We want to build a two-seat research submersible for marine institutes that dive from mid-sized ships, one a year. A pilot and a scientist go to 610 m with a clear view nearly all round, hover, creep sideways along a wall, and pick things up. It needs a manipulator arm with five functions that lifts 23 kg and reaches 1.4 m from its mounting, and a second tool to port that swings aside when it isn't wanted. Two knots is fast enough. A dive lasts 8 hours, and after that we need 72 hours of emergency life support for both. If all power is gone, the crew must still be able to bring her up.

She travels on an ordinary lorry, so 2.55 m is the widest she can be, and our customers' deck cradles take 4 m of length. The ship's hoist takes 6 t, crew included. It lifts at one point with a 9.5 t bow shackle, and you should allow for 2 g when the ship rolls. People climb in on deck in overalls, so give them at least 450 mm clear. Everything outside lives in salt water.

I'd like the build cost under 2 million euros. We have a general marine workshop with cutting, welding, machining, bending and assembly, and regular suppliers for castings, forgings, mouldings, formed plastics, extrusions, printed parts, springs, gears, coatings and subsea equipment. Don't make us pay for production tooling that one craft a year can't carry.

## Design

## What the sea, the lorry and the hoist ask

At 610 m the pressure is 1,025 × 9.81 × 610 = 6.1 MPa. The hoist case is 5,310 kg × 9.81 × 2 = 104 kN at one eye. The craft must also weigh what it displaces, so each heavy part is paid for in foam.

| Choice | Taken | Alternative, and why it loses |
|---|---|---|
| Crew hull | Acrylic sphere, 1,690 mm across, 95 mm wall | Aluminium cylinder with a clear dome: a 40 mm wall on a 1.5 m bore weighs π × 1.54 × 0.04 × 2,700 = 520 kg a metre, and the crew sees only ahead |
| Pontoons | Tucked under the sphere's flanks | Outboard of it: 1,690 + 2 × 580 = 2,850 mm, too wide for the lorry |
| Drives | One electric pump and oil motors | Electric drives: a 3 N·m motor needs about 290:1 for an 860 N·m joint, and every axis needs its own sealed motor and drive |
| Energy | Lead-acid, 20 × 12 V × 115 Ah = 27.6 kWh, 720 kg | Lithium is lighter, but dearer and needs cell monitoring; the cost aim decides |

## A clear hull with two holes in it

Away from its openings the sphere's wall carries 6.1 × 845² / (845² − 750²) = 29 MPa. It has two conical openings: the lower one takes a plate with twelve ports for cables and pipes, the upper one the hatch ring with a 510 mm bore. The lid is 40 mm thick at its rim and 98 mm at its hub. I estimate 175 MPa at the hub's bore at depth, still to be tested.

The sphere shrinks by 10 to 14 mm at depth. The link that steadies its top therefore slides on upright sleeves, and the cabin panel's tethers have slots. The sphere is bonded empty, so the cabin furniture is sized or divided to pass the hatch.

## Five tonnes on one eye

The eye must stand nearly over the centre of mass, where the sphere leaves no room for a post, so it reaches forward from the tower as a 25 mm plate. Its most stressed section is about 173 mm deep and 130 mm behind the hook: 104,000 × 130 / (25 × 173² / 6) = 108 MPa, or about 120 as the craft hangs 7° down by the bow. Stainless 316 yields at about 205 MPa.

The load goes on through a 50 mm head beam, two 180 × 80 × 10 posts and the legs. The posts' feet bear more than the eye, as the pull passes 580 mm ahead of them: 104,000 × 580 / (2 × 204,000) = 148 MPa, or about 160 with the straight pull. Sloping ties carry the sphere's weight up to the tower. The frame's closed tubes have holes, so they flood.

## One pump for eleven movements

A 15 kW motor at 120 V drives a 210 bar pump. Two main thrusters, two vertical and one lateral are meant to let the craft hover and move sideways. All five are alike but for their pedestals.

Swing, shoulder, elbow and port tool share one vane actuator: 86 × (60² − 30²) / 2 × 9 MPa = 1,045 N·m, or 860 after friction. A 100 mm bore would give only 620 N·m before friction, too little for the shoulder.

| Axis | Needs | Has |
|---|---|---|
| Shoulder | 316 N·m for 23 kg at 1.4 m, plus about 450 for the arm in air | 860 N·m |
| Elbow | about 310 N·m | 860 N·m |
| Arm swing | about 165 N·m at 10° of list | 860 N·m |
| Port tool | less, with no lifted load | 860 N·m |
| Wrist | 34 N·m for 23 kg held 150 mm off axis | 60 N·m |
| Jaw, each finger | 226 / (2 × 0.3) = 377 N | 1,500 × 32 / 105 = 457 N |
| Main thruster | about 1.1 kN of thrust at 38 N·m | 38 N·m at 140 bar |

Oil pressure alone loads an actuator's two bronze bushes with 9 × 86 × 90 / (2 × 40 × 17) = 51 MPa, and at the swing the outstretched arm adds about 14. They turn slowly in oil, but their life needs a test. Each thruster shaft runs in two 6205 bearings. Pilot check valves hold the arm, and pins in slots end its travel.

## Coming home without power

A steel block of 800 × 280 × 100 mm weighs 176 kg, or 153 kg in water. It hangs on a pin that the cabin's hand pump draws. The same pump opens the jaw if it has gripped something fast.

Oxygen is 2 × 13 l × 200 bar = 5,200 l, or 86 h at 1 l/min for two. Two 24 V, 40 Ah batteries run the 20 W scrubber and the 3 W telephone for 1,920 / 23 = 83 h.

## Making one a year

Most pieces start as tube, plate or bar. Only the thermoformed pieces and the duct need moulds, and those are cheap. Injection or die-casting tools would never pay.

| Family | Material | Process |
|---|---|---|
| Frame | stainless 316 | sawn tube and cut plate, welded |
| Pontoon skins, fairings, soft tanks | ASA | thermoformed, trimmed |
| Ducts, five a craft | HDPE | rotationally moulded |
| Skids, rubbing strips | HDPE | routed |
| Battery pods and caps | aluminium 6061-T6 | sawn tube; milled plate |
| Lid, hatch ring, bottom plate | aluminium 6061-T6 | milled |
| Actuators and arm | 6061-T6, stainless shafts | turned, milled, laser-cut |
| Trays, bench, panels | aluminium 5052-H32 | laser-cut, folded |
| Propeller blades | PA12 | sintered powder |
| Bushes | phosphor bronze | turned |
| Ballast | steel S355 | sawn |

Hemispheres, foam, pump, valve packs, gas bottles, lamps and connectors are bought.

## Lines, building and service

Cables of 28 mm join both pods to an electronics bottle behind the sphere. No more than 24 V enters the cabin, and each cable and pipe has its own port. Thrusters get pairs of 11 mm hoses, the arm 8 mm ones that arch over to it with slack for each joint.

The frame is welded first. Skids, pods, gas and machinery follow, then the pontoon skins and the rear fairing. The furnished sphere comes in from ahead, then drop weight, lid, tower, outer thrusters, arm, tool and light bar. For service the stern cover opens the machinery bay, and the battery trays slide out aft once the pontoon's tail and the pod's cap are off.

## Check against the brief

| Target | Verdict |
|---|---|
| Two people, 610 m | To be tested: sphere, lid and pods need a pressure test |
| View nearly all round | Missed astern: the cabin's rear panel hides at least 110°, and a tower camera gives only a picture of that side; clear ahead and to both sides |
| Width 2.55 m | Met, 2.46 m over the rubbing strips |
| Length 4 m | Met, about 3.55 m with the arm folded |
| 6 t | Met, 5.31 t with crew |
| One-point lift at 2 g | To be tested by a proof load on the whole frame; the eye is worked out above, with a 50 mm bore for the shackle |
| 2 knots | To be tested; estimate 2.3 |
| Hover and sideways | To be tested: the lateral thruster turns her with 1.1 × 0.9 = 1.0 kN·m, which the main pair can hold, but both vertical ones stand about 0.6 m aft of the centre of mass, and the pitch they cause, and the heel that the lateral one causes from high in the tower, must be worked out before release |
| 8 h dive | To be tested; 80% of the charge allows 2.8 kW on average, so not full speed throughout |
| 72 h after the dive | Oxygen met, 78 h; power to be tested, 83 h at the batteries' full capacity; absorbent missed: 80 h give about 4,080 l of carbon dioxide, which takes 27 kg or 32 l of soda lime, but the scrubber's and the spare's cases measure 18 l together, so at least two more must find room |
| Up without power | Met, 153 kg released by hand, against 3 × 14 / 1,690 × 2,527 l × 1.025 = 64 kg of lift that the shrunken sphere can lose |
| 450 mm way in | Met, 510 mm bore, about 500 mm past the cabin panel's tethers |
| 23 kg, five functions | Met at the joints, 766 of 860 N·m at the shoulder; the grip rests on a friction of 0.3 and is to be tested |
| 1.4 m reach | Met, 1.65 m from the swing axis |
| Second tool | Swing met, 100°; its beam still ends in a plain plate, and the institutes must say what it is to carry |
| Salt water | To be tested; stainless, mostly coated aluminium, and zinc anodes |
| 2 million euros | Not costed, and to be added up from quotes before release; lead-acid cells, one thruster, one actuator and few moulds serve it |

Of four weak spots only the elbow costs nothing that the brief asks for; the others stay open. The crew can't see astern, so a camera on the tower shows them that side on the cabin's screen. It takes in 150° under water, against the 110° or more that the rear panel hides, and has its own lamps, as it's dark at 610 m. Before release the institutes must agree to a picture there in place of a clear view. The elbow's pins stop it 60° short of straight, though the vane could turn further; the reach is there without it. Freeboard is small, so the hatch opens only on deck. Smoke or bad air could choke the crew on the way up or trap them afloat, so a breathing set with 100 l of its own oxygen hangs under each side console. That is 200 minutes at 0.5 l/min, or 100 if fright doubles the need. The dropped weight gives 1,500 N of lift, of which the shrunken sphere can take 630. The other 870 N drive about 7 m² of craft upward at √(2 × 870 / (1,025 × 1.2 × 7)) = 0.45 m/s, so the way up takes about 23 minutes and leaves 77 until the hatch must be open on deck. Before anyone dives, a trial at sea must prove that time and the craft's stability, and nobody dives in weather that would make the hoist longer. The craft hangs about 7° down by the bow and levels as it lands on its skids; the customers must still confirm that their cradles can take her bow first.

design.py (build123d, millimetres) builds the pieces and their assembly, and ends with product, the parts list, where each made piece names the folder of its shop programs. Its other words: bodies: what moves as one, the first standing still; joins: how the copies of a body hold; joints: a tree, each at 0 in the pose drawn; stops: copies that meet at the end of a range; loops: pins that close a linkage; springs: their two ends; cables: drawn only; order: each copy with the way it comes from, and how far; show: about six seconds of the product at work; along: threaded on before the wire is fixed; yearly: how many are made in a year; spec: the ratings, loads, sizes and flows of such a product; drives: what moves each axis; tools: tool points with their payload. Part 1 of 6:

FILE: design.py
"""Two-seat acrylic submersible for 610 m, with five hydraulic thrusters, a five-function arm and a swinging tool."""

import functools
from collections import defaultdict
from math import acos, atan2, cos, degrees, hypot, radians, sin, sqrt, tan

from build123d import *

# The bow points to -y and port is +x. Handed pieces are drawn for port and mirrored.

X, Y, Z = Vector(1, 0, 0), Vector(0, 1, 0), Vector(0, 0, 1)
SIDES = (1, -1)
CLEAR = {3: 3.4, 4: 4.5, 5: 5.5, 6: 6.6, 8: 9, 10: 11, 12: 13.5, 16: 17.5, 20: 22}  # clearance holes
PITCH = {3: 0.5, 4: 0.7, 5: 0.8, 6: 1, 8: 1.25, 10: 1.5, 12: 1.75, 16: 2, 20: 2.5, 25: 2}
LOW = (Align.CENTER, Align.CENTER, Align.MIN)
EDGE_BREAK = 0.4  # on cut edges that a hand meets; those that no cutter or tumbler breaks are dressed by hand before the piece is coated


# ---------------------------------------------------------------- sketch and feature helpers
def corners(points):
    """For each corner (x, y) or (x, y, radius) of a closed outline: the point, or its arc's start, middle and end."""
    out = []
    for before, corner, after in zip(points[-1:] + points[:-1], points, points[1:] + points[:1]):
        at = Vector(corner[:2])
        if len(corner) == 2 or not corner[2]:
            out.append((at,))
            continue
        a, b = (Vector(before[:2]) - at).normalized(), (Vector(after[:2]) - at).normalized()
        half = acos(a.dot(b)) / 2
        leg, crown = corner[2] / tan(half), corner[2] / sin(half) - corner[2]
        out.append((at + a * leg, at + (a + b).normalized() * crown, at + b * leg))
    return out


def outline(points):
    """A face from corners (x, y) or (x, y, radius)."""
    spots, edges = corners(list(points)), []
    for here, after in zip(spots, spots[1:] + spots[:1]):
        if len(here) == 3:
            edges.append(Edge.make_three_point_arc(*here))
        if (after[0] - here[-1]).length > 1e-6:
            edges.append(Edge.make_line(here[-1], after[0]))
    face = Face(Wire(edges))
    return face if face.normal_at().Z > 0 else -face


def both_sides(half):
    """An outline that is symmetric about x = 0, from its right half."""
    return [*half, *((-p[0], *p[1:]) for p in reversed(half))]


def ring_of(radius, count, start=0):
    return [(radius * cos(radians(start + 360 * k / count)), radius * sin(radians(start + 360 * k / count))) for k in range(count)]


def grid(dx, dy, x=0, y=0):
    return [(x + i * dx / 2, y + j * dy / 2) for i in SIDES for j in SIDES]


def polar(radius, angle):
    return radius * cos(radians(angle)), radius * sin(radians(angle))


def facing(origin, normal, x_dir=None):
    """A plane on a face whose outward normal is given."""
    return Plane(origin, x_dir or (Y if abs(Vector(normal).normalized().X) > 0.9 else X), normal)


def lathe(profile):
    """Feature: revolves a half section of (r, z) corners about Z."""
    revolve(Plane.XZ * outline(profile), Axis.Z)


def pad(plane, sketch, height, mode=Mode.ADD):
    """Feature: extrudes a face, or an outline's corners, from a plane."""
    extrude(plane * (outline(sketch) if isinstance(sketch, list) else sketch), height, dir=plane.z_dir, mode=mode)


def disc(d, x=0, y=0):
    return Face(Wire.make_circle(d / 2, Plane((x, y, 0))))


def oblong(w, h, r=0, x=0, y=0):
    return outline([(x + i * w / 2, y + j * h / 2, r) for i, j in ((1, 1), (-1, 1), (-1, -1), (1, -1))])


def holes(plane, points, d, depth, lead=0):
    """Feature: holes into the face that the plane lies on, begun lead above it."""
    add([Solid.make_cylinder(d / 2, depth + lead, Plane(plane.from_local_coords((*p, lead)), z_dir=-plane.z_dir)) for p in points], mode=Mode.SUBTRACT)


def blind(plane, points, d, depth, lead=0):
    """Feature: blind holes that end in a drill's point."""
    holes(plane, points, d, depth, lead)
    add([Solid.make_cone(d / 2, 0, 0.3 * d, Plane(plane.from_local_coords((*p, -depth)), z_dir=-plane.z_dir)) for p in points], mode=Mode.SUBTRACT)


def tapped(plane, points, d, depth, lead=0, pitch=None):
    """Feature: blind threads, with the core hole drilled three pitches further."""
    pitch = pitch or PITCH[d]
    holes(plane, points, d, depth, lead)
    blind(plane, points, round(d - pitch + 0.01, 1), depth + 3 * pitch)


def countersunk(plane, points, d, depth):
    """Feature: clearance holes with a seat for an ISO 10642 head."""
    holes(plane, points, CLEAR[d], depth)
    add([Solid.make_cone(1.12 * d, 0, 1.12 * d, Plane(plane.from_local_coords((*p, 0)), z_dir=-plane.z_dir)) for p in points], mode=Mode.SUBTRACT)


def break_rims(piece, rims):
    """Feature: breaks the round edges at those (r, z) corners of a half section."""
    chamfer([e for e in piece.edges().filter_by(GeomType.CIRCLE) if any(hypot(e.radius - r, e.arc_center.Z - z) < 0.01 for r, z in rims)], EDGE_BREAK)


def within(x0, x1, y0, y1, z0, z1):
    """Feature: trims the piece to a box."""
    add(Solid.make_box(x1 - x0, y1 - y0, z1 - z0, Plane((x0, y0, z0))), mode=Mode.INTERSECT)


def mirrored(make):
    with BuildPart() as piece:
        add(make())
        mirror(about=Plane.YZ, mode=Mode.REPLACE)
    return piece.part


# ---------------------------------------------------------------- skin
SPHERE_Z, SPHERE_R, SPHERE_WALL = 1280, 845, 95
SKIN, SEAM = 11, 2
SIDE_X, DOOR_X, WEB_X, CHEEK_X = 1200, 1030, 838, 620
BOW_Y, AFT_Y, BELLY_Z, DOOR_Z, HULL_Z = -800, 1400, 90, 132, 172
ARCH_R, ARCH_Y, DECK_Z, CROWN = 4800, 375, 790, 2.5  # the pontoon's top is one arc from bow to stern
LEAN_Z, LEAN = 500, 13
STRIP_Y, STRIP_Z, STRIP_SIZE = (BOW_Y + AFT_Y) / 2, 365, (1980, 105, 28)
STRIP_SCREWS = [(340 * (k - 2.5), 0) for k in range(6)]
KEEPER_YS, KEEPER_Z, KEEPER_SCREWS = (-640, 245, 1130), 152, [(-45, 0), (45, 0)]
DECK_SLOT_YS, DECK_SLOT_X, DECK_SLOT = (-55, 650), 1080, (26, 130)
LATCH_SLOT, LATCH_YS, LATCH_Z, GRIP_NOTCH, GRIP_NOTCH_Y = (16, 85, 7), (BOW_Y + 45, AFT_Y - 45), 400, (90, 16, 7), -190
WALL_SLOT_AT, WALL_HOLE_AT, SHOULDER_SLOT, SHOULDER_SLOT_YS, BODY_VENT = (-635, 500), (-840, 545), (24, 70, 10), (-350, -280), (1280, 1290)
HULL_KNEE_Z, HULL_LEAN = 590, 40
HULL_SHOULDER = facing((CHEEK_X + 65 * tan(radians(HULL_LEAN)), 0, HULL_KNEE_Z + 65), (-cos(radians(HULL_LEAN)), 0, sin(radians(HULL_LEAN))), Y)
SHOE, SHOE_SEAT = (170, 130, 30), 16
HULL_SCREW_YS, HULL_SCREW_Z, CHEEK_SCREW_YS = (-700, 0, 560), 205, (-850, -940)
TAIL_SCREWS = [(-30, 225), (45, STRIP_Z)]
TAIL_NOTCH = [(AFT_Y - 60, 325), (AFT_Y + 185, 345, 30), (AFT_Y + 185, 495, 30), (AFT_Y - 60, 515)]  # the tail comes off with the cables in place
NOSE_LAMP = (938, 355)
NOSE_SIDE = [(-700, 664), (-1130, 578), (-1330, 425), (-1330, 275), (-1000, 100), (-700, 86)]
CHEEK_SIDE = [(-700, 648), (-975, 628), (-1175, 400), (-1175, 200), (-1000, 85), (-700, 80)]
TAIL_SIDE = [(1300, 692), (1680, 590), (1680, 330), (1300, 15)]
CHEEK_VENTS = [(-1090, 300), (-1000, 300), (-910, 300)]
WINDOW = (725, 555, 130, 70)  # centre and size, seen from ahead
BODY_Z0, BODY_Z1, BODY_X, STERN_Y, BODY_DRAFT, BODY_R = 600, 1420, 616, 1700, 2, 110
HUG_R = SPHERE_R + 20
STERN = facing((0, STERN_Y, BODY_Z0), (0, cos(radians(BODY_DRAFT)), sin(radians(BODY_DRAFT))), -X)
STERN_SEAM, STERN_SCREWS, STERN_POST = 1604, [(x, 18) for x in (-420, -140, 140, 420)], (0, 682)  # the stern cover opens the machinery bay
BODY_OPENING = both_sides([(200, 925, 20), (300, 890, 20), (407, 890, 8), (407, 1118, 12), (370, 1150, 20), (370, 1480, 20)])  # under the tower
TOWER_X, TOWER_LEAN, TOWER_Z, TOWER_FRONT_Y, SPINE_X, TOWER_SKIN = 420, 11, 2180, 470, 150, 8
TUNNEL_Y, TUNNEL_Z, TUNNEL_D = 1270, 1770, 400
TOWER_VENTS = [(1080, 2095), (1080, 2015)]


def deck(x_sense, wall):
    """All that lies under the arched top, which falls away from the door's seam toward x_sense."""
    top = DECK_Z - wall / cos(radians(CROWN))
    points = [(DOOR_X + x_sense * run, top - run * tan(radians(CROWN))) for run in (-150, 600)]
    section = Plane.XZ.offset(-ARCH_Y) * outline([*points, (points[1][0], -200), (points[0][0], -200)])
    axis = Axis((0, ARCH_Y, DECK_Z - ARCH_R), X)
    return Solid.revolve(section.rotate(axis, -20), 40, axis)


def on_deck(x, y, depth=0):
    """The plane that touches the top of the pontoon over (x, y), or lies depth under it."""
    radius = ARCH_R - abs(x - DOOR_X) * tan(radians(CROWN))
    rise = sqrt(radius ** 2 - (y - ARCH_Y) ** 2)
    normal = Vector(0, y - ARCH_Y, rise).normalized() * cos(radians(CROWN)) + X * sin(radians(CROWN)) * (1 if x > DOOR_X else -1)
    return Plane((x, y, DECK_Z - ARCH_R + rise), Y.cross(normal), normal).offset(-depth)


def facet(point, normal, wall):
    """Feature: cuts away all that lies outside a flat facet, which is moved in by wall."""
    split(bisect_by=Plane(point, z_dir=normal).offset(-wall), keep=Keep.BOTTOM)


def side_facets(profile, wall, x=0, draft=0):
    """Feature: one facet for each line of a side profile that runs anticlockwise in (y, z), true at x."""
    for (y0, z0), (y1, z1) in zip(profile, profile[1:]):
        facet((x, y0, z0), Vector(0, z1 - z0, y0 - y1).normalized() + X * tan(radians(draft)), wall)


@functools.cache
def door_body(wall):
    side, knee = SIDE_X - wall, LEAN_Z - wall * tan(radians(LEAN / 2))
    with BuildPart() as body:
        pad(Plane.XZ.offset(-AFT_Y - 80), [(DOOR_X - 80, 40), (side, 40), (side, knee, 300 - wall), (side - 400 * tan(radians(LEAN)), knee + 400), (DOOR_X - 80, knee + 400)], AFT_Y - BOW_Y + 160)
        add(deck(1, wall), mode=Mode.INTERSECT)
        top = body.faces().filter_by(lambda f: f.normal_at().Z > 0.9)[0]
        fillet(top.edges().sort_by(Axis.X)[-1], 65 - wall)
    return body.part


@functools.cache
def hull_body(wall):
    side, knee = CHEEK_X + wall, HULL_KNEE_Z - wall * tan(radians(HULL_LEAN / 2))
    with BuildPart() as body:
        pad(Plane.XZ.offset(-AFT_Y - 60), [(DOOR_X + 80, 80), (side, 80), (side, knee, 30 - wall), (side + 300 * tan(radians(HULL_LEAN)), knee + 300), (DOOR_X + 80, knee + 300)], AFT_Y - BOW_Y + 110)
        add(deck(-1, wall), mode=Mode.INTERSECT)
        top = body.faces().filter_by(lambda f: f.normal_at().Z > 0.9)[0]
        fillet(top.edges().sort_by(Axis.X)[0], 30 - wall)
    return body.part


@functools.cache
def nose_body(wall):
    with BuildPart() as body:
        add(Solid.make_box(700, 900, 900, Plane((600, -1500, -100))))
        side_facets(NOSE_SIDE, wall)
        facet((SIDE_X, BOW_Y, 0), (cos(radians(8)), -sin(radians(8)), 0), wall)
        facet((1030, -1330, 0), (cos(radians(55)), -sin(radians(55)), 0), wall)
        fillet(body.edges().filter_by(lambda e: e.center().X > 601 and e.center().Y < -601), 75 - wall)
    return body.part


@functools.cache
def cheek_body(wall):
    with BuildPart() as body:
        add(Solid.make_box(400, 800, 900, Plane((CHEEK_X + wall, -1500, -100))))
        side_facets(CHEEK_SIDE, wall, WEB_X, -3)
        fillet(body.edges().filter_by(lambda e: e.center().X < CHEEK_X + 399 and e.center().Y < -701), 30 - wall)
    return body.part


TAIL_TAPER, TAIL_BULGE = 14, 25
TAIL_WALLS = [facing((CHEEK_X, AFT_Y, 0), (-cos(radians(3)), sin(radians(3)), 0), (-sin(radians(3)), -cos(radians(3)), 0)),
              facing((SIDE_X, AFT_Y, 0), polar(1, TAIL_TAPER), polar(1, TAIL_TAPER + 90))]


@functools.cache
def tail_body(wall):
    with BuildPart() as body:
        add(Solid.make_box(900, 500, 1000, Plane((450, 1330, -100))))
        side_facets(TAIL_SIDE[::-1], wall)
        for plane in TAIL_WALLS:
            facet(plane.origin, plane.z_dir, wall)
        fillet(body.edges().filter_by(lambda e: e.center().Y > 1331), 60 - wall)
    return body.part


def tail_collar(grow):
    """A bulge with sides at 45 degrees on the tail's inner wall; trimming it leaves the notch."""
    rim = outline(TAIL_NOTCH).outer_wire().offset_2d(TAIL_BULGE + grow * sqrt(2), Kind.INTERSECTION)
    bulge = Solid.extrude_taper(Plane.YZ.offset(CHEEK_X + TAIL_BULGE) * Face(rim), -X * 2 * TAIL_BULGE, 45)
    return bulge.split(TAIL_WALLS[0].offset(18), Keep.BOTTOM)


BODY_SIDE = facing((BODY_X, 0, BODY_Z0), (cos(radians(BODY_DRAFT)), 0, sin(radians(BODY_DRAFT))))


@functools.cache
def fairing_body(wall):
    """The lower rear fairing: a drafted box whose front is hollowed to hug the sphere."""
    hug, lean = HUG_R + wall, radians(4)
    with BuildPart() as body:
        add(Solid.make_box(1400, 2000, BODY_Z1 - wall - BODY_Z0 + 60, Plane((-700, -100, BODY_Z0 - 60))))
        for side in SIDES:
            facet((side * BODY_X, 0, BODY_Z0), (side * BODY_SIDE.z_dir.X, 0, BODY_SIDE.z_dir.Z), wall)
        facet(STERN.origin, STERN.z_dir, wall)
        fillet(body.edges().filter_by(lambda e: e.center().Y > -99 and e.center().Z > BODY_Z0), BODY_R - wall)
        facet((0, 100, BODY_Z0), (0, -cos(lean), sin(lean)), wall)
        with BuildSketch(Plane.XZ.shift_origin((0, 0, SPHERE_Z))):
            with BuildLine():
                rim = CenterArc((0, 0), hug, -90, 90 - degrees(lean))
                Polyline(rim @ 1, rim @ 1 + Vector(300 * tan(lean), 300), (0, (rim @ 1).Y + 300), (0, -hug))
            make_face()
        revolve(axis=Axis.Z, mode=Mode.SUBTRACT)
        front = body.faces().filter_by(lambda f: f.geom_type in (GeomType.SPHERE, GeomType.CONE) and f.center().Y < 1000 or f.normal_at().Y < -0.99)
        rims = [e for f in front for e in f.edges() if e.center().Z > BODY_Z0 - 59]
        fillet([e for e in rims if not (rims.count(e) == 2 and e.center().Z > 1000)], 40 - wall)
    return body.part


TOWER_SIDE = facing((TOWER_X, 0, BODY_Z1), (cos(radians(TOWER_LEAN)), 0, sin(radians(TOWER_LEAN))))
TOWER_AFT_Y, TOWER_R = 1600, 330
TOWER_PROFILE = [(TOWER_AFT_Y, 1340), (TOWER_AFT_Y, TOWER_Z, TOWER_R), (TOWER_FRONT_Y, TOWER_Z, 50), (TOWER_FRONT_Y, 2030, 50), (875, 1680, 560), (875, 1340)]


@functools.cache
def tower_body(wall):
    with BuildPart() as body:
        rim = outline(TOWER_PROFILE)
        if wall:
            rim = Face(rim.outer_wire().offset_2d(-wall / cos(radians(2))))
        add(Solid.extrude_taper(Plane.YZ.offset(SPINE_X - 20) * rim, X * 330, 2))
        facet(TOWER_SIDE.origin, TOWER_SIDE.z_dir, wall)
        side = body.faces().filter_by(lambda f: f.normal_at().X > 0.9)[0]
        fillet(side.edges().filter_by(lambda e: e.center().Z > 1380), 30 - wall)
    return body.part


def on_side(plane, y, z):
    """The plane of a leaning side, with its origin at that length and height."""
    return plane.shift_origin(plane.origin + Y * y + plane.y_dir * (z - plane.origin.Z) / plane.y_dir.Z)


def on_nose(x, y, line=0):
    (y0, z0), (y1, z1) = NOSE_SIDE[line:line + 2]
    return Plane((x, y, z0 + (z1 - z0) * (y - y0) / (y1 - y0)), X, (0, z1 - z0, y0 - y1))


def flipped(plane):
    """The starboard twin of a plane on the port side."""
    twin = lambda v: Vector(-v.X, v.Y, v.Z)
    return Plane(twin(plane.origin), twin(plane.x_dir), twin(plane.z_dir))


def handed(plane, side):
    return plane if side > 0 else flipped(plane)


# Where fittings stand on the skin
MAIN_SEAT, LIFT_SEAT = on_side(BODY_SIDE, 1130, 1075), on_side(TOWER_SIDE, 970, 1660)
LIFT_SEAT = Plane(LIFT_SEAT.origin, LIFT_SEAT.y_dir, LIFT_SEAT.z_dir)
TUNNEL_SEAT = on_side(TOWER_SIDE, TUNNEL_Y, TUNNEL_Z)
FOOT_SCREWS, HOSE_D = grid(60, 106), 32
STRUT_SEAT, BRACE_SEAT, STAY_SEAT, TAB_SEAT = on_nose(965, -1020), on_deck(976, -665), on_deck(935, ARCH_Y), on_side(TOWER_SIDE, 615, 2095)
CHIN_SEAT = on_nose(STRUT_SEAT.origin.X, -895, 4)
BACKING, BACKING_SCREWS = (96, 50, 8), [(-34, 0), (34, 0)]


@functools.cache
def make_port_door():
    with BuildPart() as door:
        add(door_body(0))
        add(door_body(SKIN), mode=Mode.SUBTRACT)
        within(DOOR_X + SEAM, SIDE_X + 1, BOW_Y + SEAM, AFT_Y - SEAM, DOOR_Z, 900)
        side = Plane.YZ.offset(SIDE_X)
        holes(side, [(STRIP_Y + y, STRIP_Z) for y, _ in STRIP_SCREWS], CLEAR[6], SKIN)
        holes(side, [(y + dy, KEEPER_Z) for y in KEEPER_YS for dy, _ in KEEPER_SCREWS], CLEAR[5], SKIN)
        for y in DECK_SLOT_YS:
            pad(Plane.XY.offset(740), oblong(*DECK_SLOT, 7, DECK_SLOT_X, y), 60, Mode.SUBTRACT)
        pad(Plane.XY.offset(720), oblong(*GRIP_NOTCH, DOOR_X, GRIP_NOTCH_Y), 60, Mode.SUBTRACT)
        for y in LATCH_YS:
            pad(side.offset(-SKIN), oblong(*LATCH_SLOT, y, LATCH_Z), SKIN, Mode.SUBTRACT)
    return door.part


@functools.cache
def make_port_hull():
    with BuildPart() as hull:
        add(hull_body(0))
        add(hull_body(SKIN), mode=Mode.SUBTRACT)
        within(CHEEK_X - 1, DOOR_X - SEAM, BOW_Y + SEAM / 2, AFT_Y - SEAM / 2, HULL_Z, 900)
        holes(Plane.YZ.offset(CHEEK_X + SKIN), [(y, HULL_SCREW_Z) for y in HULL_SCREW_YS], CLEAR[6], SKIN)
        for seat in (BRACE_SEAT, STAY_SEAT):
            holes(seat, BACKING_SCREWS, CLEAR[8], SKIN + 2, 1)
        pad(Plane.YZ.offset(CHEEK_X), oblong(*LATCH_SLOT, *WALL_SLOT_AT), SKIN, Mode.SUBTRACT)
        for y in SHOULDER_SLOT_YS:
            pad(HULL_SHOULDER.offset(-SKIN - 1), oblong(*SHOULDER_SLOT, y), SKIN + 2, Mode.SUBTRACT)
    return hull.part


@functools.cache
def make_port_nose():
    with BuildPart() as nose:
        add(nose_body(0))
        add(nose_body(SKIN), mode=Mode.SUBTRACT)
        within(WEB_X + 0.15, SIDE_X + 1, -1400, BOW_Y - SEAM, 0, 900)
        holes(Plane.XZ.offset(-NOSE_SIDE[2][0]), [NOSE_LAMP], 50, SKIN + 1)
        for seat in (STRUT_SEAT, CHIN_SEAT):
            holes(seat, BACKING_SCREWS, CLEAR[8], SKIN + 1)
    return nose.part


@functools.cache
def make_port_cheek():
    with BuildPart() as cheek:
        add(cheek_body(0))
        add(cheek_body(SKIN), mode=Mode.SUBTRACT)
        within(CHEEK_X - 1, WEB_X - 10.5, -1400, BOW_Y - SEAM / 2, 0, 900)
        wall = Plane.YZ.offset(CHEEK_X + SKIN)
        holes(wall, CHEEK_VENTS, 50, SKIN)
        holes(wall, [WALL_HOLE_AT], 25, SKIN)
        holes(wall, [(y, HULL_SCREW_Z) for y in CHEEK_SCREW_YS], CLEAR[6], SKIN)
        pad(Plane.XZ.offset(950), oblong(*WINDOW[2:], 10, *WINDOW[:2]), 150, Mode.SUBTRACT)
    return cheek.part


@functools.cache
def make_port_tail():
    with BuildPart() as tail:
        add([tail_body(0), tail_collar(SKIN)])
        add([tail_body(SKIN), tail_collar(0)], mode=Mode.SUBTRACT)
        within(CHEEK_X, 1300, AFT_Y + SEAM / 2, 1700, 0, 900)
        for wall, screw in zip(TAIL_WALLS, TAIL_SCREWS):
            holes(wall, [screw], CLEAR[8], SKIN + 1)
    return tail.part


@functools.cache
def fairing_skin():
    with BuildPart() as skin:
        add(fairing_body(SKIN))
        offset(amount=SKIN)
        add(fairing_body(SKIN), mode=Mode.SUBTRACT)
    return skin.part


def make_stern_cover():
    with BuildPart() as cover:
        add(fairing_skin())
        within(-700, 700, STERN_SEAM + SEAM / 2, 1800, BODY_Z0, 1500)
        holes(STERN, STERN_SCREWS, CLEAR[5], SKIN + 1)
        holes(STERN, [STERN_POST], CLEAR[8], SKIN + 1)
    return cover.part


def make_fairing():
    with BuildPart() as fairing:
        add(fairing_skin())
        within(-700, 700, 0, STERN_SEAM - SEAM / 2, BODY_Z0, 1500)
        pad(Plane.XY.offset(BODY_Z1 - SKIN - 1), BODY_OPENING, SKIN + 2, Mode.SUBTRACT)
        for side in SIDES:
            holes(handed(MAIN_SEAT, side), FOOT_SCREWS, CLEAR[10], SKIN + 1)
            holes(handed(MAIN_SEAT, side), [(0, 0)], HOSE_D, SKIN + 1)
            holes(handed(on_side(BODY_SIDE, *BODY_VENT), side), [(0, 0)], 20, SKIN + 1)
    return fairing.part


@functools.cache
def make_port_tower():
    with BuildPart() as tower:
        add(tower_body(0))
        add(tower_body(TOWER_SKIN), mode=Mode.SUBTRACT)
        within(SPINE_X, 500, 400, 1700, BODY_Z1 + 1, 2300)
        holes(TUNNEL_SEAT, [(0, 0)], TUNNEL_D, TOWER_SKIN + 1)
        for y, z in TOWER_VENTS:
            holes(on_side(TOWER_SIDE, y, z), [(0, 0)], 50, TOWER_SKIN + 1)
        holes(LIFT_SEAT, FOOT_SCREWS, CLEAR[10], TOWER_SKIN + 1)
        holes(LIFT_SEAT, [(0, 0)], HOSE_D, TOWER_SKIN + 1)
        holes(TAB_SEAT, BACKING_SCREWS, CLEAR[8], TOWER_SKIN + 1)
    return tower.part


def make_starboard_door():
    return mirrored(make_port_door)


def make_starboard_hull():
    return mirrored(make_port_hull)


def make_starboard_nose():
    return mirrored(make_port_nose)


def make_starboard_cheek():
    return mirrored(make_port_cheek)


def make_starboard_tail():
    return mirrored(make_port_tail)


def make_starboard_tower():
    return mirrored(make_port_tower)


# ---------------------------------------------------------------- frame: stainless tube and plate, TIG welded
# Every tube is open, or has a drain hole below and a vent above: it floods, and holds no air for the sea to squeeze.
BEAM, BEAM_HALF, FLOOR_Z = 80, SIDE_X - SKIN - 50, 170
SEAT_YS, LEG_YS = (-190, 190), (970, 1270)
KEEL_X, KEEL_Y0, KEEL_Y1, SKID_T, SKID_SCREW_YS = 450, -480, 1450, 30, (-380, 560, 1380)
RAIL_Y0, RAIL_Y1, PLATE = BOW_Y + 10, AFT_Y, 10
STRINGER_X, CHINE_X, SIDE_RAIL_X = CHEEK_X + SKIN + 25, SIDE_X - SKIN - 25, SIDE_X - SKIN - 20
DECK_T, LEG_X, LEG_TOP, SHELF_Z, PAD_T = 8, 545, 1240, 600, 12
HEAD_Y, HEAD_Z, HEAD_H, HEAD_T, POST_W, POST_WALL, LIFT_WALL = LEG_YS[0] - BEAM / 2, 2010, 300, 50, 180, 10, 12
TIE, TIE_FOOT_Y, TIE_HEAD_Z, DRAIN_D = 40, 290, 1130, 10
DIAGONAL_Z, DIAGONAL_SLOPE, GUSSET = 610, 55, (135, 200)  # the diagonals' axes meet on the aft leg's, at that height
MACHINE_Z = FLOOR_Z + DECK_T
POD_X, POD_Z, POD_D, POD_WALL, POD_Y0, POD_LENGTH = 900, 420, 480, 25, -575, 1890
SADDLE_YS, BAND_T, BAND_W = (SEAT_YS[0], LEG_YS[0]), 4, 60
BOTTLE_Z, BOTTLE_D, GROMMET_D = 310, 229, 240
GUARD_DX, GUARD_ZS = 62, (184, 440)
SEAT_Z, SEAT_T, SEAT_SCREWS = 458, 12, grid(240, 570)
WEB_CABLE_HOLE, CABLE_WAY_D, WEB_FACES = (0, 300), 90, [y - 30 for y in SEAT_YS]
BOW_CABLE_HOLE, WEB_LAMP_HOLE, BOW_BOX_AT, BOX_SCREWS = (700, 300), (-900, 530), (-935, 280), grid(170, 150)
TRIM_WEIGHT, TRIM_WEIGHT_AT, TRIM_WEIGHT_SCREWS = (320, 120, 90), (960, 175), [(-100, -25), (100, -25)]  # on the port side, against the arm
ANODE_XS, ANODE_SCREWS = (-800, 800), [(-110, 0), (110, 0)]
PIVOT_X, PIVOT_Y, PIVOT_Z = 725, -1310, 345  # swing axes of the arm and of the port tool
BRACKET_Y, BRACKET_T, LUG_T, LUG_GAP, LUG_SCREWS = -1180, 25, 20, 170, [(x, 117.5) for x in (-70, 0, 70)]
SQUARE = 30  # drive square of the vane actuators
LUG_PLAY, LOCK_WASHER_T = 0.4, 2.5  # a swinging unit rests on its lower thrust washer, and has play under the upper lug
# Each actuator's range ends where two pins meet the ends of their slots
STOP_R, STOP_D, STOP_SEAT_D, STOP_L, LUG_STOP = 50, 16, 15.97, 35, 62
SWING_RANGE, SHOULDER_RANGE, ELBOW_RANGE, TOOL_RANGE = [-28, 77], [0, 105], [0, 120], [0, 100]
SHOULDER_STOP, ELBOW_STOP = 270 + SHOULDER_RANGE[1] / 2, 90 + ELBOW_RANGE[1] / 2
LATERAL_SEAT = Plane((-190, TUNNEL_Y, TUNNEL_Z - 305), X, Z)
EYE_Y, EYE_Z, EYE_R, EYE_T, EYE_PLATE_T, EYE_BOLTS = 540, 2195, 55, 25, 30, grid(84, 230)  # the craft hangs 7 degrees down by the bow, and lands on its skids
SPINE_T, SPINE_SCREWS = 5, [(x, HEAD_Y + HEAD_T / 2) for x in (-84, -28, 28, 84)]
SPINE_COVER, SPINE_COVER_AT, SPINE_COVER_SCREWS = (190, 160), (0, 820), grid(160, 130)
PHONE_AT, AERIAL_AT = (0, 1120), (-115, 1240)
TOWER_CAMERA_AT, TOWER_CABLE_AT = (110, 1225), (110, 1000)  # the camera looks astern, and its cable goes down between the head beam and the lateral duct
LINK_Z, LINK_SLEEVE, LINK_END, LINK_SCREWS = 2092, 40, HEAD_Y - EYE_PLATE_T - 12, [(side * 100, HEAD_Y - EYE_PLATE_T - 45) for side in SIDES]
POWER_AT, POWER_FEET = (0, 1120), grid(440, 190)
VALVE_ATS, VALVE_FEET = [(-260, 1530), (260, 1530)], grid(300, 150)
COMPENSATOR_AT, COMPENSATOR_FEET = (0, 1520), [(0, -100), (0, 100)]
RELEASE_FEET, BRIDGE_T, WEIGHT_PINS = [(0, -75), (0, 75)], 12, [(-75, 0), (75, 0)]
OXYGEN_H, OXYGEN_ATS, OXYGEN_FEET = 1100, [(-505, 1410), (505, 1410)], [[(60, -60), (-60, 60)], [(-60, -60), (60, 60)]]
TRANSOM_SCREWS = [(x, 1662) for x in (-500, -170, 170, 500)]
FOAM_RODS = grid(400, 280, 0, 640)
DECK_WINDOWS = [(320, 660, (0, 570)), (360, 200, POWER_AT), *((320, 200, (side * 420, POWER_AT[1])) for side in SIDES), *((230, 200, at) for at in VALVE_ATS)]
CAN_Y, CAN_FEET = 1120, grid(640, 100)
TRIM_SCREW_XS, STRAP_SCREW_XS = (-260, 260), (-460, -30, 30, 460)


def box_tube(plane, w, h, wall, length, r=8):
    """Feature: a length of hollow section from the plane along its normal."""
    pad(plane, oblong(w, h, r) - oblong(w - 2 * wall, h - 2 * wall, max(r - wall, 0)), length)


def round_tube(plane, d, wall, length):
    pad(plane, disc(d) - disc(d - 2 * wall), length)


def along_y(y):
    return Plane((0, y, 0), X, Y)


def along_x(x):
    return Plane.YZ.offset(x)


def moved(points, at):
    return [(x + at[0], y + at[1]) for x, y in points]


def make_cross_beam():
    with BuildPart() as beam:
        box_tube(along_x(-BEAM_HALF), BEAM, BEAM, 5, 2 * BEAM_HALF)
        holes(Plane.XY.offset(5 - BEAM / 2), [p for x in ANODE_XS for p in moved(ANODE_SCREWS, (x, 0))], 5, 5)
        holes(Plane.XY.offset(5 - BEAM / 2), [(side * 1080, 0) for side in SIDES], DRAIN_D, 5)
        holes(Plane.XY.offset(BEAM / 2), grid(2 * 1080, 44), DRAIN_D, 5)
    return beam.part


def make_keel_rail():
    with BuildPart() as rail:
        box_tube(along_y(KEEL_Y0), BEAM, 60, 6, KEEL_Y1 - KEEL_Y0)
        holes(Plane.XY.offset(-24), [(0, y) for y in SKID_SCREW_YS], 6, 6)
    return rail.part


def make_skid():
    with BuildPart() as skid:
        pad(Plane.XY, oblong(BEAM, KEEL_Y1 - KEEL_Y0, 20, 0, (KEEL_Y0 + KEEL_Y1) / 2), SKID_T)
        holes(Plane.XY.offset(SKID_T), [(0, y) for y in SKID_SCREW_YS], CLEAR[6], SKID_T)
        holes(Plane.XY.offset(14), [(0, y) for y in SKID_SCREW_YS], 18, 14)
    return skid.part


def make_chine():
    with BuildPart() as chine:
        box_tube(along_y(RAIL_Y0), 50, 100, 5, RAIL_Y1 - RAIL_Y0)
        holes(along_x(25), [(y + dy, 0) for y in KEEPER_YS for dy, _ in KEEPER_SCREWS], 5, 5)
    return chine.part


def make_side_rail():
    with BuildPart() as rail:
        box_tube(along_y(RAIL_Y0), 40, 60, 6, RAIL_Y1 - RAIL_Y0)
        holes(along_x(20), [(STRIP_Y + y, 0) for y, _ in STRIP_SCREWS], 6, 6)
    return rail.part


def make_stringer():
    with BuildPart() as rail:
        box_tube(along_y(RAIL_Y0), 50, 70, 6, RAIL_Y1 - RAIL_Y0)
        holes(along_x(-19), [(y, 0) for y in HULL_SCREW_YS], 6, 6)
    return rail.part


def make_bow_stringer():
    with BuildPart() as rail:
        box_tube(along_y(RAIL_Y0), 50, BEAM, 5, SEAT_YS[0] - BEAM / 2 - RAIL_Y0)
        holes(Plane.XY.offset(5 - BEAM / 2), [(0, RAIL_Y0 + 60)], DRAIN_D, 5)
        holes(along_x(25), [(y, 26) for y in (RAIL_Y0 + 60, SEAT_YS[0] - BEAM)], DRAIN_D, 50)
    return rail.part


def make_cheek_bar():
    with BuildPart() as bar:
        box_tube(along_y(-990), 50, 70, 6, BOW_Y + 990)
        holes(along_x(-19), [(y, 0) for y in CHEEK_SCREW_YS], 6, 6)
    return bar.part


def make_bow_brace():
    with BuildPart() as brace:
        box_tube(along_y(-1220), 60, 100, 5, BOW_Y + 1220)
    return brace.part


def make_bow_bulkhead():
    with BuildPart() as plate:
        pad(Plane.XZ, [(633, 111), (1139, 111), (1185, 157), (1185, 500), (1149, 621, 50), (671, 615), (633, 574)], PLATE)
        holes(Plane.XZ.offset(PLATE), [BOW_CABLE_HOLE], CABLE_WAY_D, PLATE)
        holes(Plane.XZ.offset(PLATE), moved(TRIM_WEIGHT_SCREWS, TRIM_WEIGHT_AT), 10, PLATE)
    return plate.part


def make_bow_web():
    """Closes the nose's inboard side and carries the swing bracket."""
    top, crown, brow, chin, heel, keel = NOSE_SIDE
    at_bow = lambda a, b: (BOW_Y, a[1] + (b[1] - a[1]) * (BOW_Y - a[0]) / (b[0] - a[0]))
    with BuildPart() as web:
        pad(Plane.YZ, [at_bow(top, crown), *((*p, 75) for p in (crown, brow, chin, heel)), at_bow(keel, heel)], PLATE)
        holes(along_x(PLATE), [WEB_LAMP_HOLE], 30, PLATE)
        holes(along_x(PLATE), moved([p[::-1] for p in BOX_SCREWS], BOW_BOX_AT), CLEAR[6], PLATE)
    return web.part


def make_nose_knee():
    """Stands out from the bow web inside the nose, which is screwed to it. The upper one carries the light bar's strut."""
    root = WEB_X - STRUT_SEAT.origin.X
    with BuildPart() as knee:
        pad(Plane.XY, [(root, -60), (50, -30, 10), (50, 30, 10), (root, 60)], PAD_T)
        holes(Plane.XY.offset(PAD_T), BACKING_SCREWS, 8, PAD_T)
    return knee.part


BRACE_BACKING = BRACE_SEAT.offset(-SKIN - BACKING[2] - 0.1)
KNEE_PLANE = Plane(BRACE_BACKING.origin, Y, BRACE_BACKING.x_dir)


def make_brace_knee():
    """Reaches aft from the bow bulkhead, and carries the plate that the light bar's brace is screwed to."""
    root, slope = RAIL_Y0 - KNEE_PLANE.origin.Y, BRACE_BACKING.y_dir.dot(KNEE_PLANE.y_dir) / BRACE_BACKING.y_dir.Y
    with BuildPart() as knee:
        pad(Plane.XY.offset(-PLATE / 2), [(root, root * slope), (root, -140), (18, -20, 10), (18, 18 * slope)], PLATE)
    return knee.part


def make_saddle():
    with BuildPart() as saddle:
        pad(Plane.XZ, [(STRINGER_X + 25, FLOOR_Z), (1135, FLOOR_Z), (1135, 206), (SIDE_RAIL_X - 20, 220), (SIDE_RAIL_X - 20, 395), (1100, 395), (760, 280), (STRINGER_X + 25, 280)], PLATE)
        holes(Plane.XZ.offset(PLATE), [(POD_X, POD_Z)], POD_D + 2 * BAND_T, PLATE)
    return saddle.part


def make_seat_web():
    with BuildPart() as web:
        pad(Plane.XZ, both_sides([(615, FLOOR_Z), (615, SEAT_Z, 20)]), PLATE)
        face = Plane.XZ.offset(PLATE)
        holes(face, [(side * KEEL_X, BOTTLE_Z) for side in SIDES], GROMMET_D, PLATE)
        holes(face, [(side * KEEL_X + dx, z) for side in SIDES for dx in (-GUARD_DX, GUARD_DX) for z in GUARD_ZS], CLEAR[8], PLATE)
        holes(face, [WEB_CABLE_HOLE], CABLE_WAY_D, PLATE)
    return web.part


def make_seat_plate():
    with BuildPart() as seat:
        pad(Plane.XY, disc(660) - disc(300), SEAT_T)
        holes(Plane.XY.offset(SEAT_T), SEAT_SCREWS, CLEAR[12], SEAT_T)
    return seat.part


def make_machine_deck():
    with BuildPart() as deck_plate:
        pad(Plane.XY, both_sides([(240, SEAT_YS[1] + 15), (240, 890, 20), (605, 890, 20), (605, 1680, 20)]), DECK_T)
        for w, h, at in DECK_WINDOWS:
            pad(Plane.XY, oblong(w, h, 20, *at), DECK_T, Mode.SUBTRACT)
        top = Plane.XY.offset(DECK_T)
        holes(top, FOAM_RODS, CLEAR[12], DECK_T)
        holes(top, [p for at in VALVE_ATS for p in moved(VALVE_FEET, at)] + [p for at, feet in zip(OXYGEN_ATS, OXYGEN_FEET) for p in moved(feet, at)], 8, DECK_T)
        holes(top, moved(POWER_FEET, POWER_AT) + moved(COMPENSATOR_FEET, COMPENSATOR_AT) + TRANSOM_SCREWS, 8, DECK_T)
    return deck_plate.part


def make_release_bridge():
    with BuildPart() as bridge:
        pad(Plane.XY, [(-100, WEB_FACES[0] + 2 * PLATE), (100, WEB_FACES[0] + 2 * PLATE), (100, WEB_FACES[1]), (-100, WEB_FACES[1])], BRIDGE_T)
        holes(Plane.XY.offset(BRIDGE_T), RELEASE_FEET, 12, BRIDGE_T)
        holes(Plane.XY.offset(BRIDGE_T), WEIGHT_PINS, STOP_SEAT_D, BRIDGE_T)  # press fit
        pad(Plane.XY, oblong(50, 84, 15), BRIDGE_T, Mode.SUBTRACT)
    return bridge.part


def leg_tube(wall):
    box_tube(Plane.XY, 60, BEAM, wall, LEG_TOP - MACHINE_Z, 14)
    holes(along_x(30), [(0, z) for z in (20, LEG_TOP - MACHINE_Z - 20)], DRAIN_D, wall)


def make_front_leg():
    with BuildPart() as leg:
        leg_tube(LIFT_WALL)
    return leg.part


def make_aft_leg():
    with BuildPart() as leg:
        leg_tube(5)
    return leg.part


def make_girder():
    with BuildPart() as girder:
        box_tube(along_y(WEB_FACES[0]), 50, BEAM, 6, HEAD_Y - WEB_FACES[0])
    return girder.part


TIE_FOOT = Vector(0, TIE_FOOT_Y, SEAT_Z + BEAM)
TIE_RUN = Vector(0, HEAD_Y, TIE_HEAD_Z) - TIE_FOOT
TIE_SLOPE = Y.get_angle(TIE_RUN)
TIE_CUTS = [(0, TIE_SLOPE - 90), (TIE_RUN.length, TIE_SLOPE)]
DIAGONAL_L = (LEG_YS[1] - LEG_YS[0] - BEAM) / cos(radians(DIAGONAL_SLOPE))
DIAGONAL_CUTS = [(0, DIAGONAL_SLOPE), (DIAGONAL_L, DIAGONAL_SLOPE)]


def tie_tube(cuts, drain, vent):
    """Feature: square tube along x between two bevelled cuts, with a drain hole below and a vent above."""
    box_tube(along_x(-TIE), TIE, TIE, 4, cuts[1][0] + 2 * TIE)
    for (end, bevel), way in zip(cuts, (-1, 1)):
        facet((end, 0, 0), (way * cos(radians(bevel)), 0, -way * sin(radians(bevel))), 0)
    holes(Plane.XY.offset(4 - TIE / 2), [(drain, 0)], DRAIN_D, 4)
    holes(Plane.XY.offset(TIE / 2), [(vent, 0)], DRAIN_D, 4)


def make_tie():
    """When the craft hangs from its eye, the ties take the sphere's weight up to the tower."""
    with BuildPart() as tie:
        tie_tube(TIE_CUTS, 100, TIE_RUN.length - 20)
    return tie.part


def make_diagonal():
    """Two on each side brace the front leg against the aft one."""
    with BuildPart() as diagonal:
        tie_tube(DIAGONAL_CUTS, 0, DIAGONAL_L)
    return diagonal.part


def make_gusset():
    """Stands in the corner between a leg and its top rail, clear of their weld."""
    (wide, high), toe = GUSSET, 12
    with BuildPart() as gusset:
        pad(Plane.XY, [(toe, 0), (wide, 0), (wide, toe), (toe, high), (0, high), (0, toe)], PLATE)
    return gusset.part


def make_shelf():
    with BuildPart() as shelf:
        pad(Plane.XY, oblong(2 * LEG_X - 60, LEG_YS[1] - LEG_YS[0] + BEAM, 5), DECK_T)
        holes(Plane.XY.offset(DECK_T), CAN_FEET, 8, DECK_T)
        pad(Plane.XY, oblong(540, 240, 30), DECK_T, Mode.SUBTRACT)
        for side in SIDES:  # hose and cable ways
            pad(Plane.XY, oblong(110, 260, 30, side * 440), DECK_T, Mode.SUBTRACT)
    return shelf.part


def make_top_rail():
    with BuildPart() as rail:
        box_tube(along_x(-LEG_X - 30), BEAM, BEAM, LIFT_WALL, 2 * LEG_X + 60, 14)
        holes(Plane.XY.offset(BEAM / 2), [(LATERAL_SEAT.origin.X, 0)], HOSE_D, BEAM)
        holes(Plane.XY.offset(LIFT_WALL - BEAM / 2), [(x, 0) for x in TRIM_SCREW_XS], 10, LIFT_WALL)
        holes(along_y(BEAM / 2), [(x, 0) for x in STRAP_SCREW_XS], 8, LIFT_WALL)
    return rail.part


def make_top_bar():
    with BuildPart() as bar:
        box_tube(along_y(LEG_YS[0] + BEAM / 2), 100, BEAM, LIFT_WALL, LEG_YS[1] - LEG_YS[0] - BEAM, 14)
        holes(Plane.XY.offset(BEAM / 2), [(0, LEG_YS[1] - BEAM)], DRAIN_D, BEAM)
    return bar.part


STERN_POST_D, STERN_POST_END = 25, STERN.shift_origin(STERN.from_local_coords(STERN_POST)).offset(-SKIN)
STERN_POST_L = round((STERN_POST_END.origin.Y - LEG_YS[1] - BEAM / 2) / cos(radians(BODY_DRAFT)) - STERN_POST_D / 2 * tan(radians(BODY_DRAFT)) - 0.05, 1)


def make_stern_post():
    with BuildPart() as post:
        pad(Plane.XY.offset(-STERN_POST_L), disc(STERN_POST_D), STERN_POST_L)
        tapped(Plane.XY, [(0, 0)], 8, 18)
    return post.part


def make_thruster_rail():
    with BuildPart() as rail:
        box_tube(along_x(LEG_YS[0] + BEAM / 2 - MAIN_SEAT.origin.Y), 60, 60, 5, LEG_YS[1] - LEG_YS[0] - BEAM)
        holes(Plane.XY.offset(30), [(0, 0)], HOSE_D, 60)
    return rail.part


def make_thruster_stand():
    with BuildPart() as stand:
        box_tube(Plane.XY, 60, 60, 5, LATERAL_SEAT.origin.Z - PAD_T - LEG_TOP - BEAM)
    return stand.part


def make_thruster_pad():
    with BuildPart() as plate:
        pad(Plane.XY, oblong(100, 134, 10), PAD_T)
        holes(Plane.XY.offset(PAD_T), FOOT_SCREWS, 10, PAD_T)
        holes(Plane.XY.offset(PAD_T), [(0, 0)], HOSE_D, PAD_T)
    return plate.part


POST_SHIFT = HEAD_Y + POST_W / 2 - LIFT_SEAT.origin.Y
POST_FRAME = LIFT_SEAT.shift_origin(LIFT_SEAT.origin + Y * POST_SHIFT).offset(-TOWER_SKIN - PAD_T - BEAM / 2)
POST_ENDS = [(z - POST_FRAME.origin.Z) / cos(radians(TOWER_LEAN)) for z in (LEG_TOP + BEAM, HEAD_Z + HEAD_H / 2)]


def make_tower_post():
    with BuildPart() as post:
        box_tube(along_x(POST_ENDS[0] - 20), POST_W, BEAM, POST_WALL, POST_ENDS[1] - POST_ENDS[0] + 40, 14)
        for end, way in zip(POST_ENDS, (-1, 1)):
            facet((end, 0, 0), (way * cos(radians(TOWER_LEAN)), 0, way * sin(radians(TOWER_LEAN))), 0)
        holes(Plane.XY.offset(BEAM / 2), [(0, side * POST_SHIFT) for side in SIDES], HOSE_D, BEAM)
        holes(Plane.XY.offset(POST_WALL - BEAM / 2), [(POST_ENDS[0] + 40, 0)], DRAIN_D, POST_WALL)
    return post.part


def make_head_beam():
    inner, crown = TOWER_SIDE.offset(-TOWER_SKIN - PAD_T - BEAM), TOWER_Z - SPINE_T - HEAD_Z
    ends = [(on_side(inner, 0, HEAD_Z + z).origin.X, z) for z in (-HEAD_H / 2, HEAD_H / 2)]
    with BuildPart() as beam:
        pad(Plane.XZ, both_sides([*ends, (125, HEAD_H / 2, 10), (110, crown, 10)]), HEAD_T)
        holes(Plane.XZ.offset(HEAD_T), EYE_BOLTS, 20, HEAD_T)
        tapped(Plane((0, -HEAD_T / 2, crown), X, Z), [(x, 0) for x, _ in SPINE_SCREWS], 8, 16)
    return beam.part


def make_eye_plate():
    with BuildPart() as plate:
        pad(Plane.XY, both_sides([(80, -HEAD_H / 2, 10), (135, 40, 20), (135, HEAD_H / 2, 10)]), EYE_PLATE_T)
        holes(Plane.XY.offset(EYE_PLATE_T), EYE_BOLTS, CLEAR[20], EYE_PLATE_T)
    return plate.part


def make_lifting_eye():
    front, low = HEAD_Y - EYE_PLATE_T, HEAD_Z - HEAD_H / 2
    with BuildPart() as eye:  # 50 mm bore for a 9.5 t bow shackle
        pad(along_x(-EYE_T / 2), [(front, low), (front, low + HEAD_H), (EYE_Y + 130, low + HEAD_H, 60), (EYE_Y + 30, EYE_Z + EYE_R, EYE_R), (EYE_Y - EYE_R, EYE_Z + EYE_R, EYE_R), (EYE_Y - EYE_R, 2110, 60), (front - 40, low, 40)], EYE_T)
        holes(along_x(EYE_T / 2), [(EYE_Y, EYE_Z)], 50, EYE_T)
    return eye.part


def make_link_lug():
    with BuildPart() as lug:
        pad(Plane.XY, oblong(60, 2 * (HEAD_Y - EYE_PLATE_T - LINK_SCREWS[0][1]), 3), PAD_T)
        holes(Plane.XY.offset(PAD_T), [(0, 0)], 12, PAD_T)
    return lug.part


def make_bracket_back():
    height = LUG_GAP + LUG_PLAY + LUG_T + 10
    with BuildPart() as back:
        pad(Plane.XY, oblong(2 * (WEB_X - PLATE - PIVOT_X), BRACKET_T), height)
        tapped(Plane.XY.offset(height), [(x, 0) for x, _ in LUG_SCREWS], 12, 25)
    return back.part


def stop_hole(angle, thickness):
    """Feature: the seat of a stop pin, a press fit."""
    holes(Plane.XY.offset(thickness), [polar(STOP_R, angle)], STOP_SEAT_D, thickness)


def stop_slot(pin, span, thickness, y=0):
    """Feature: the slot of a stop pin that is drawn at that angle, in the plate that turns through span."""
    play = 0.2
    ends = [pin - span[1] + degrees(play / STOP_R), pin - span[0] - degrees(play / STOP_R)]
    arc = Edge.make_three_point_arc(*(polar(STOP_R, angle) for angle in (ends[0], sum(ends) / 2, ends[1])))
    pad(Plane((0, y, 0)), Face(Wire([arc]).offset_2d(STOP_D / 2 + play)), thickness, Mode.SUBTRACT)


def swing_lug(root):
    pad(Plane.XY, both_sides([(40, -48, 40), (95, 85, 20), (95, root)]), LUG_T)
    pad(Plane.XY, oblong(SQUARE + 0.1, SQUARE + 0.1), LUG_T, Mode.SUBTRACT)
    stop_hole(LUG_STOP, LUG_T)


def make_lower_lug():
    with BuildPart() as lug:
        swing_lug(BRACKET_Y - BRACKET_T - PIVOT_Y)
    return lug.part


def make_upper_lug():
    with BuildPart() as lug:
        swing_lug(BRACKET_Y - PIVOT_Y + 4)
        holes(Plane.XY.offset(LUG_T), LUG_SCREWS, CLEAR[12], LUG_T)
    return lug.part


TAB_FRAMES = [wall.shift_origin(wall.from_local_coords(screw)).offset(-SKIN - PLATE) for wall, screw in zip(TAIL_WALLS, TAIL_SCREWS)]


def tail_tab(frame):
    """A flat bar under the tail's wall, mitred to the end of its rail."""
    pad(Plane.XY, oblong(90, 30, 0, -29 if frame.x_dir.Y > 0 else 29), PLATE)
    end = frame.to_local_coords(Vector(frame.origin.X, RAIL_Y1, frame.origin.Z))
    facet(end, (-frame.x_dir.Y, 0, -frame.z_dir.Y), 0)
    holes(Plane.XY.offset(PLATE), [(0, 0)], 8, PLATE)


def make_inner_tab():
    with BuildPart() as tab:
        tail_tab(TAB_FRAMES[0])
    return tab.part


def make_outer_tab():
    with BuildPart() as tab:
        tail_tab(TAB_FRAMES[1])
    return tab.part


def strip(plane, line, t, r, width):
    """Feature: sheet of thickness t bent along a centre line of corners, with inside radius r."""
    points, sides = [Vector(p) for p in line], ([], [])
    for k, at in enumerate(points):
        before = (at - points[k - 1]).normalized() if k else (points[1] - at).normalized()
        after = (points[k + 1] - at).normalized() if k + 1 < len(points) else before
        left, turn = Z.cross(before + after).normalized(), before.cross(after).Z
        reach = t / 2 / left.dot(Z.cross(before))
        radius = line[k][2] if len(line[k]) > 2 else r
        for side, way in zip(sides, SIDES):
            p = Vector(at.X, at.Y) + left * reach * way
            side.append((p.X, p.Y, 0 if abs(turn) < 1e-9 else radius if turn * way > 0 else radius + t))
    pad(plane, sides[0] + sides[1][::-1], width)


CRADLE_T, CRADLE_W, CRADLE_L = 5, 255, 260


def make_cradle_floor():
    with BuildPart() as floor:
        pad(Plane.XY, oblong(CRADLE_W, CRADLE_L, 0, 0, -CRADLE_L / 2), CRADLE_T)
    return floor.part


def make_cradle_cheek():
    with BuildPart() as cheek:
        pad(along_x(-CRADLE_T / 2), [(0, 0), (0, 340), (-50, 340, 10), (-CRADLE_L, 60, 10), (-CRADLE_L, 0)], CRADLE_T)
    return cheek.part


GUARD_D, GUARD_R = 16, 60
GUARD_PATH = [(0, GUARD_ZS[1]), (-250, GUARD_ZS[1]), (-480, 380), (-480, GUARD_ZS[0]), (0, GUARD_ZS[0])]


def bent_tube(path, d, wall, radius):
    """Feature: rod or tube along straight runs that are joined by bends of one radius."""
    with BuildLine(mode=Mode.PRIVATE) as line:
        FilletPolyline(*path, radius=radius)
    start = Plane(path[0], z_dir=Vector(path[1]) - Vector(path[0]))
    sweep(start * (disc(d) - disc(d - 2 * wall) if wall else disc(d)), line.wire())


def make_guard_hoop():
    with BuildPart() as hoop:
        bent_tube([(0, y, z) for y, z in GUARD_PATH], GUARD_D, 0, GUARD_R)
        tapped(along_y(0), [(0, -z) for z in GUARD_ZS], 8, 19)
    return hoop.part


TRANSOM_T, TRANSOM_LAP = 5, 34
SERVICE_ATS, SERVICE_FEET, SERVICE_D = [(-170, -75), (170, -75)], [(-55, 0), (55, 0)], 80  # charging socket and gas fill panel

def make_transom():
    face = STERN.offset(-SKIN)
    middle = lambda z: (face.origin.Y - TRANSOM_T / 2 / face.z_dir.Y - (z - face.origin.Z) * tan(radians(BODY_DRAFT)), z)
    knee = middle(MACHINE_Z + TRANSOM_T / 2)
    with BuildPart() as transom:
        strip(along_x(-590), [(1645, knee[1]), knee, middle(BODY_Z0 + TRANSOM_LAP)], TRANSOM_T, 8, 1180)
        for side in SIDES:
            pad(face.offset(-TRANSOM_T - 1), oblong(200, 100, 10, side * 590, 46), TRANSOM_T + 2, Mode.SUBTRACT)
        holes(face, STERN_SCREWS + [p for at in SERVICE_ATS for p in moved(SERVICE_FEET, at)], 5, TRANSOM_T)
        holes(face, SERVICE_ATS, SERVICE_D, TRANSOM_T)
        holes(Plane.XY.offset(MACHINE_Z + TRANSOM_T), TRANSOM_SCREWS, CLEAR[8], TRANSOM_T)
    return transom.part


def make_backing_plate():
    with BuildPart() as plate:  # lies inside the shells
        pad(Plane.XY, oblong(*BACKING[:2], 8), BACKING[2])
        holes(Plane.XY.offset(BACKING[2]), BACKING_SCREWS, 8, BACKING[2])
    return plate.part


def make_rubbing_strip():
    length, width, thick = STRIP_SIZE
    half = [(length / 2, -22, 18), (length / 2, 22, 18), (length / 2 - 220, width / 2, 400), (220 - length / 2, width / 2, 400)]
    with BuildPart() as fender:
        pad(Plane.XY, half + [(-x, -y, r) for x, y, r in half], thick)
        chamfer(fender.faces().sort_by(Axis.Z)[-1].edges(), 8)
        holes(Plane.XY.offset(thick), STRIP_SCREWS, CLEAR[6], thick)
        holes(Plane.XY.offset(thick), STRIP_SCREWS, 20, 12)
    return fender.part


def make_nose_shoe():
    with BuildPart() as shoe:
        pad(Plane.XY, oblong(*SHOE[:2], 20), SHOE[2])
        chamfer(shoe.faces().sort_by(Axis.Z)[-1].edges(), 8)
        holes(Plane.XY.offset(SHOE[2]), BACKING_SCREWS, CLEAR[8], SHOE[2])
        holes(Plane.XY.offset(SHOE[2]), BACKING_SCREWS, 24, SHOE[2] - SHOE_SEAT)
    return shoe.part


def make_door_keeper():
    with BuildPart() as keeper:
        pad(Plane.XY, oblong(130, 44, 6), 3)
        holes(Plane.XY.offset(3), KEEPER_SCREWS, CLEAR[5], 3)
    return keeper.part


def make_spine():
    with BuildPart() as spine:
        strip(along_x(SEAM - SPINE_X), [(TOWER_FRONT_Y + 40, TOWER_Z - SPINE_T / 2), (TOWER_AFT_Y - SPINE_T / 2, TOWER_Z - SPINE_T / 2), (TOWER_AFT_Y - SPINE_T / 2, BODY_Z1 + 1)], SPINE_T, TOWER_R - SPINE_T, 2 * (SPINE_X - SEAM))
        pad(Plane.XY.offset(TOWER_Z - SPINE_T), oblong(130, 340, 15, 0, EYE_Y), SPINE_T, Mode.SUBTRACT)
        holes(Plane.XY.offset(TOWER_Z), SPINE_SCREWS, CLEAR[8], SPINE_T)
        holes(Plane.XY.offset(TOWER_Z), [PHONE_AT, AERIAL_AT], CLEAR[12], SPINE_T)
        holes(Plane.XY.offset(TOWER_Z), moved(clamp_screws(BAR_D), TOWER_CAMERA_AT), CLEAR[6], SPINE_T)
        holes(Plane.XY.offset(TOWER_Z), [TOWER_CABLE_AT], 30, SPINE_T)
        pad(Plane.XY.offset(TOWER_Z - SPINE_T), oblong(*(size - 60 for size in SPINE_COVER), 15, *SPINE_COVER_AT), SPINE_T, Mode.SUBTRACT)
        holes(Plane.XY.offset(TOWER_Z), moved(SPINE_COVER_SCREWS, SPINE_COVER_AT), 5, SPINE_T)
    return spine.part


def make_spine_cover():
    """Opens on the lifting head's bolts and the hatch link's sleeves."""
    with BuildPart() as cover:
        pad(Plane.XY, oblong(*SPINE_COVER, 10), 3)
        holes(Plane.XY.offset(3), SPINE_COVER_SCREWS, CLEAR[5], 3)
    return cover.part


# ---------------------------------------------------------------- guard round the sphere: name plate, clear fin and stay
GUARD_T, FIN_T, FIN_Y = 6, 12, -127
NAME_KNEE, NAME_SLOPE, NAME_XS = (132, 1716), 33, (810, 970)
NAME_PLANE = Plane((0, *NAME_KNEE), X, (0, -sin(radians(NAME_SLOPE)), cos(radians(NAME_SLOPE))))
FIN_TOP_SCREWS = [(x, 1682) for x in (835, 890, 945)]
STAY_HALF, STAY_RISE, STAY_SCREWS = 70, 374, [(x, 410) for x in (-48, 0, 48)]
FIN_LOW_SCREWS = [(p.X, p.Z) for p in (STAY_SEAT.from_local_coords((x, 0, z)) for x, z in STAY_SCREWS)]


@functools.cache
def make_port_name_plate():
    (x0, x1), run = NAME_XS, 30
    centre = NAME_PLANE.to_local_coords(Vector(0, 0, SPHERE_Z)).Y
    reach = lambda r, x: centre + sqrt(r * r - x * x)
    inner, outer = (hypot(x, run - centre) for x in NAME_XS)
    with BuildPart() as plate:
        top = NAME_PLANE.from_local_coords((0, run, 0))
        strip(along_x(x0), [(FIN_Y + GUARD_T / 2, 1660), (FIN_Y + GUARD_T / 2, NAME_KNEE[1]), NAME_KNEE, (top.Y, top.Z)], GUARD_T, 9, x1 - x0)
        with BuildSketch(NAME_PLANE.offset(-GUARD_T / 2)):
            with BuildLine():
                tab = Plane(TAB_SEAT.origin + TAB_SEAT.z_dir * GUARD_T, z_dir=TAB_SEAT.z_dir)
                face = NAME_PLANE.offset(-GUARD_T / 2)
                ends = [face.to_local_coords(Axis(face.from_local_coords((0, reach(r, 300), 0)), X).intersect(tab)) for r in (inner, outer)]
                Line((x0, run), (x1, run))
                RadiusArc((x1, run), (ends[1].X, ends[1].Y), -outer)
                Line((ends[1].X, ends[1].Y), (ends[0].X, ends[0].Y))
                RadiusArc((ends[0].X, ends[0].Y), (x0, run), inner)
            make_face()
        extrude(amount=GUARD_T)
        holes(along_y(FIN_Y + GUARD_T), [(x, -z) for x, z in FIN_TOP_SCREWS], 6, GUARD_T)
    return plate.part


def make_starboard_name_plate():
    return mirrored(make_port_name_plate)


def make_name_tab():
    with BuildPart() as tab:
        pad(Plane.XY, [(-105, 45, 10), (85, 45, 10), (85, -55, 10), (-105, -160, 10)], GUARD_T)
        holes(Plane.XY.offset(GUARD_T), BACKING_SCREWS, CLEAR[8], GUARD_T)
    return tab.part


def make_fin():
    with BuildPart() as fin:
        pad(Plane.XZ, [(805, 1716, 6), (858, 1440, 900), (845, 1172, 6), (992, 1172, 6), (1025, 1450, 1200), (972, 1716, 6)], FIN_T)
        holes(Plane.XZ.offset(FIN_T), FIN_TOP_SCREWS + FIN_LOW_SCREWS, CLEAR[6], FIN_T)
    return fin.part


def make_stay():
    front = FIN_Y + GUARD_T / 2 - ARCH_Y
    with BuildPart() as stay:
        strip(along_x(-STAY_HALF), [(front, STAY_RISE + 58), (front, STAY_RISE), (-215, STAY_RISE), (-50, GUARD_T / 2), (35, GUARD_T / 2)], GUARD_T, 9, 2 * STAY_HALF)
        holes(Plane.XY.offset(GUARD_T), BACKING_SCREWS, CLEAR[8], GUARD_T)
        holes(along_y(front + GUARD_T / 2), [(x, -z) for x, z in STAY_SCREWS], 6, GUARD_T)
    return stay.part


# ---------------------------------------------------------------- pressure hull and hatch; heights are from the sphere's centre
CONE, CONE_R, GASKET_T = 30, 293, 4  # half angle and smallest radius of the polar openings
INNER_FLAT, RING_TOP, FLANGE_T, HATCH_BORE = 690, 830, 35, 510
GASKET_TOP, CONE_SEAL_Z = 759, 762.4  # the O-ring lies on the gasket's edge, and the sea presses it there
KEEP_SCREWS, KEEP_D, KEEP_T, SPLIT = ring_of(272, 8, 22.5), 628, 10, 1
SHELF_SCREWS, RING_LINK_SCREWS = [(-35, -345), (35, -345)], [(-70, 340), (70, 340)]
RING_PLUGS = [polar(340, angle) for angle in range(0, 360, 45) if angle % 180 != 90]  # screws blank the threads by which the ring is lifted
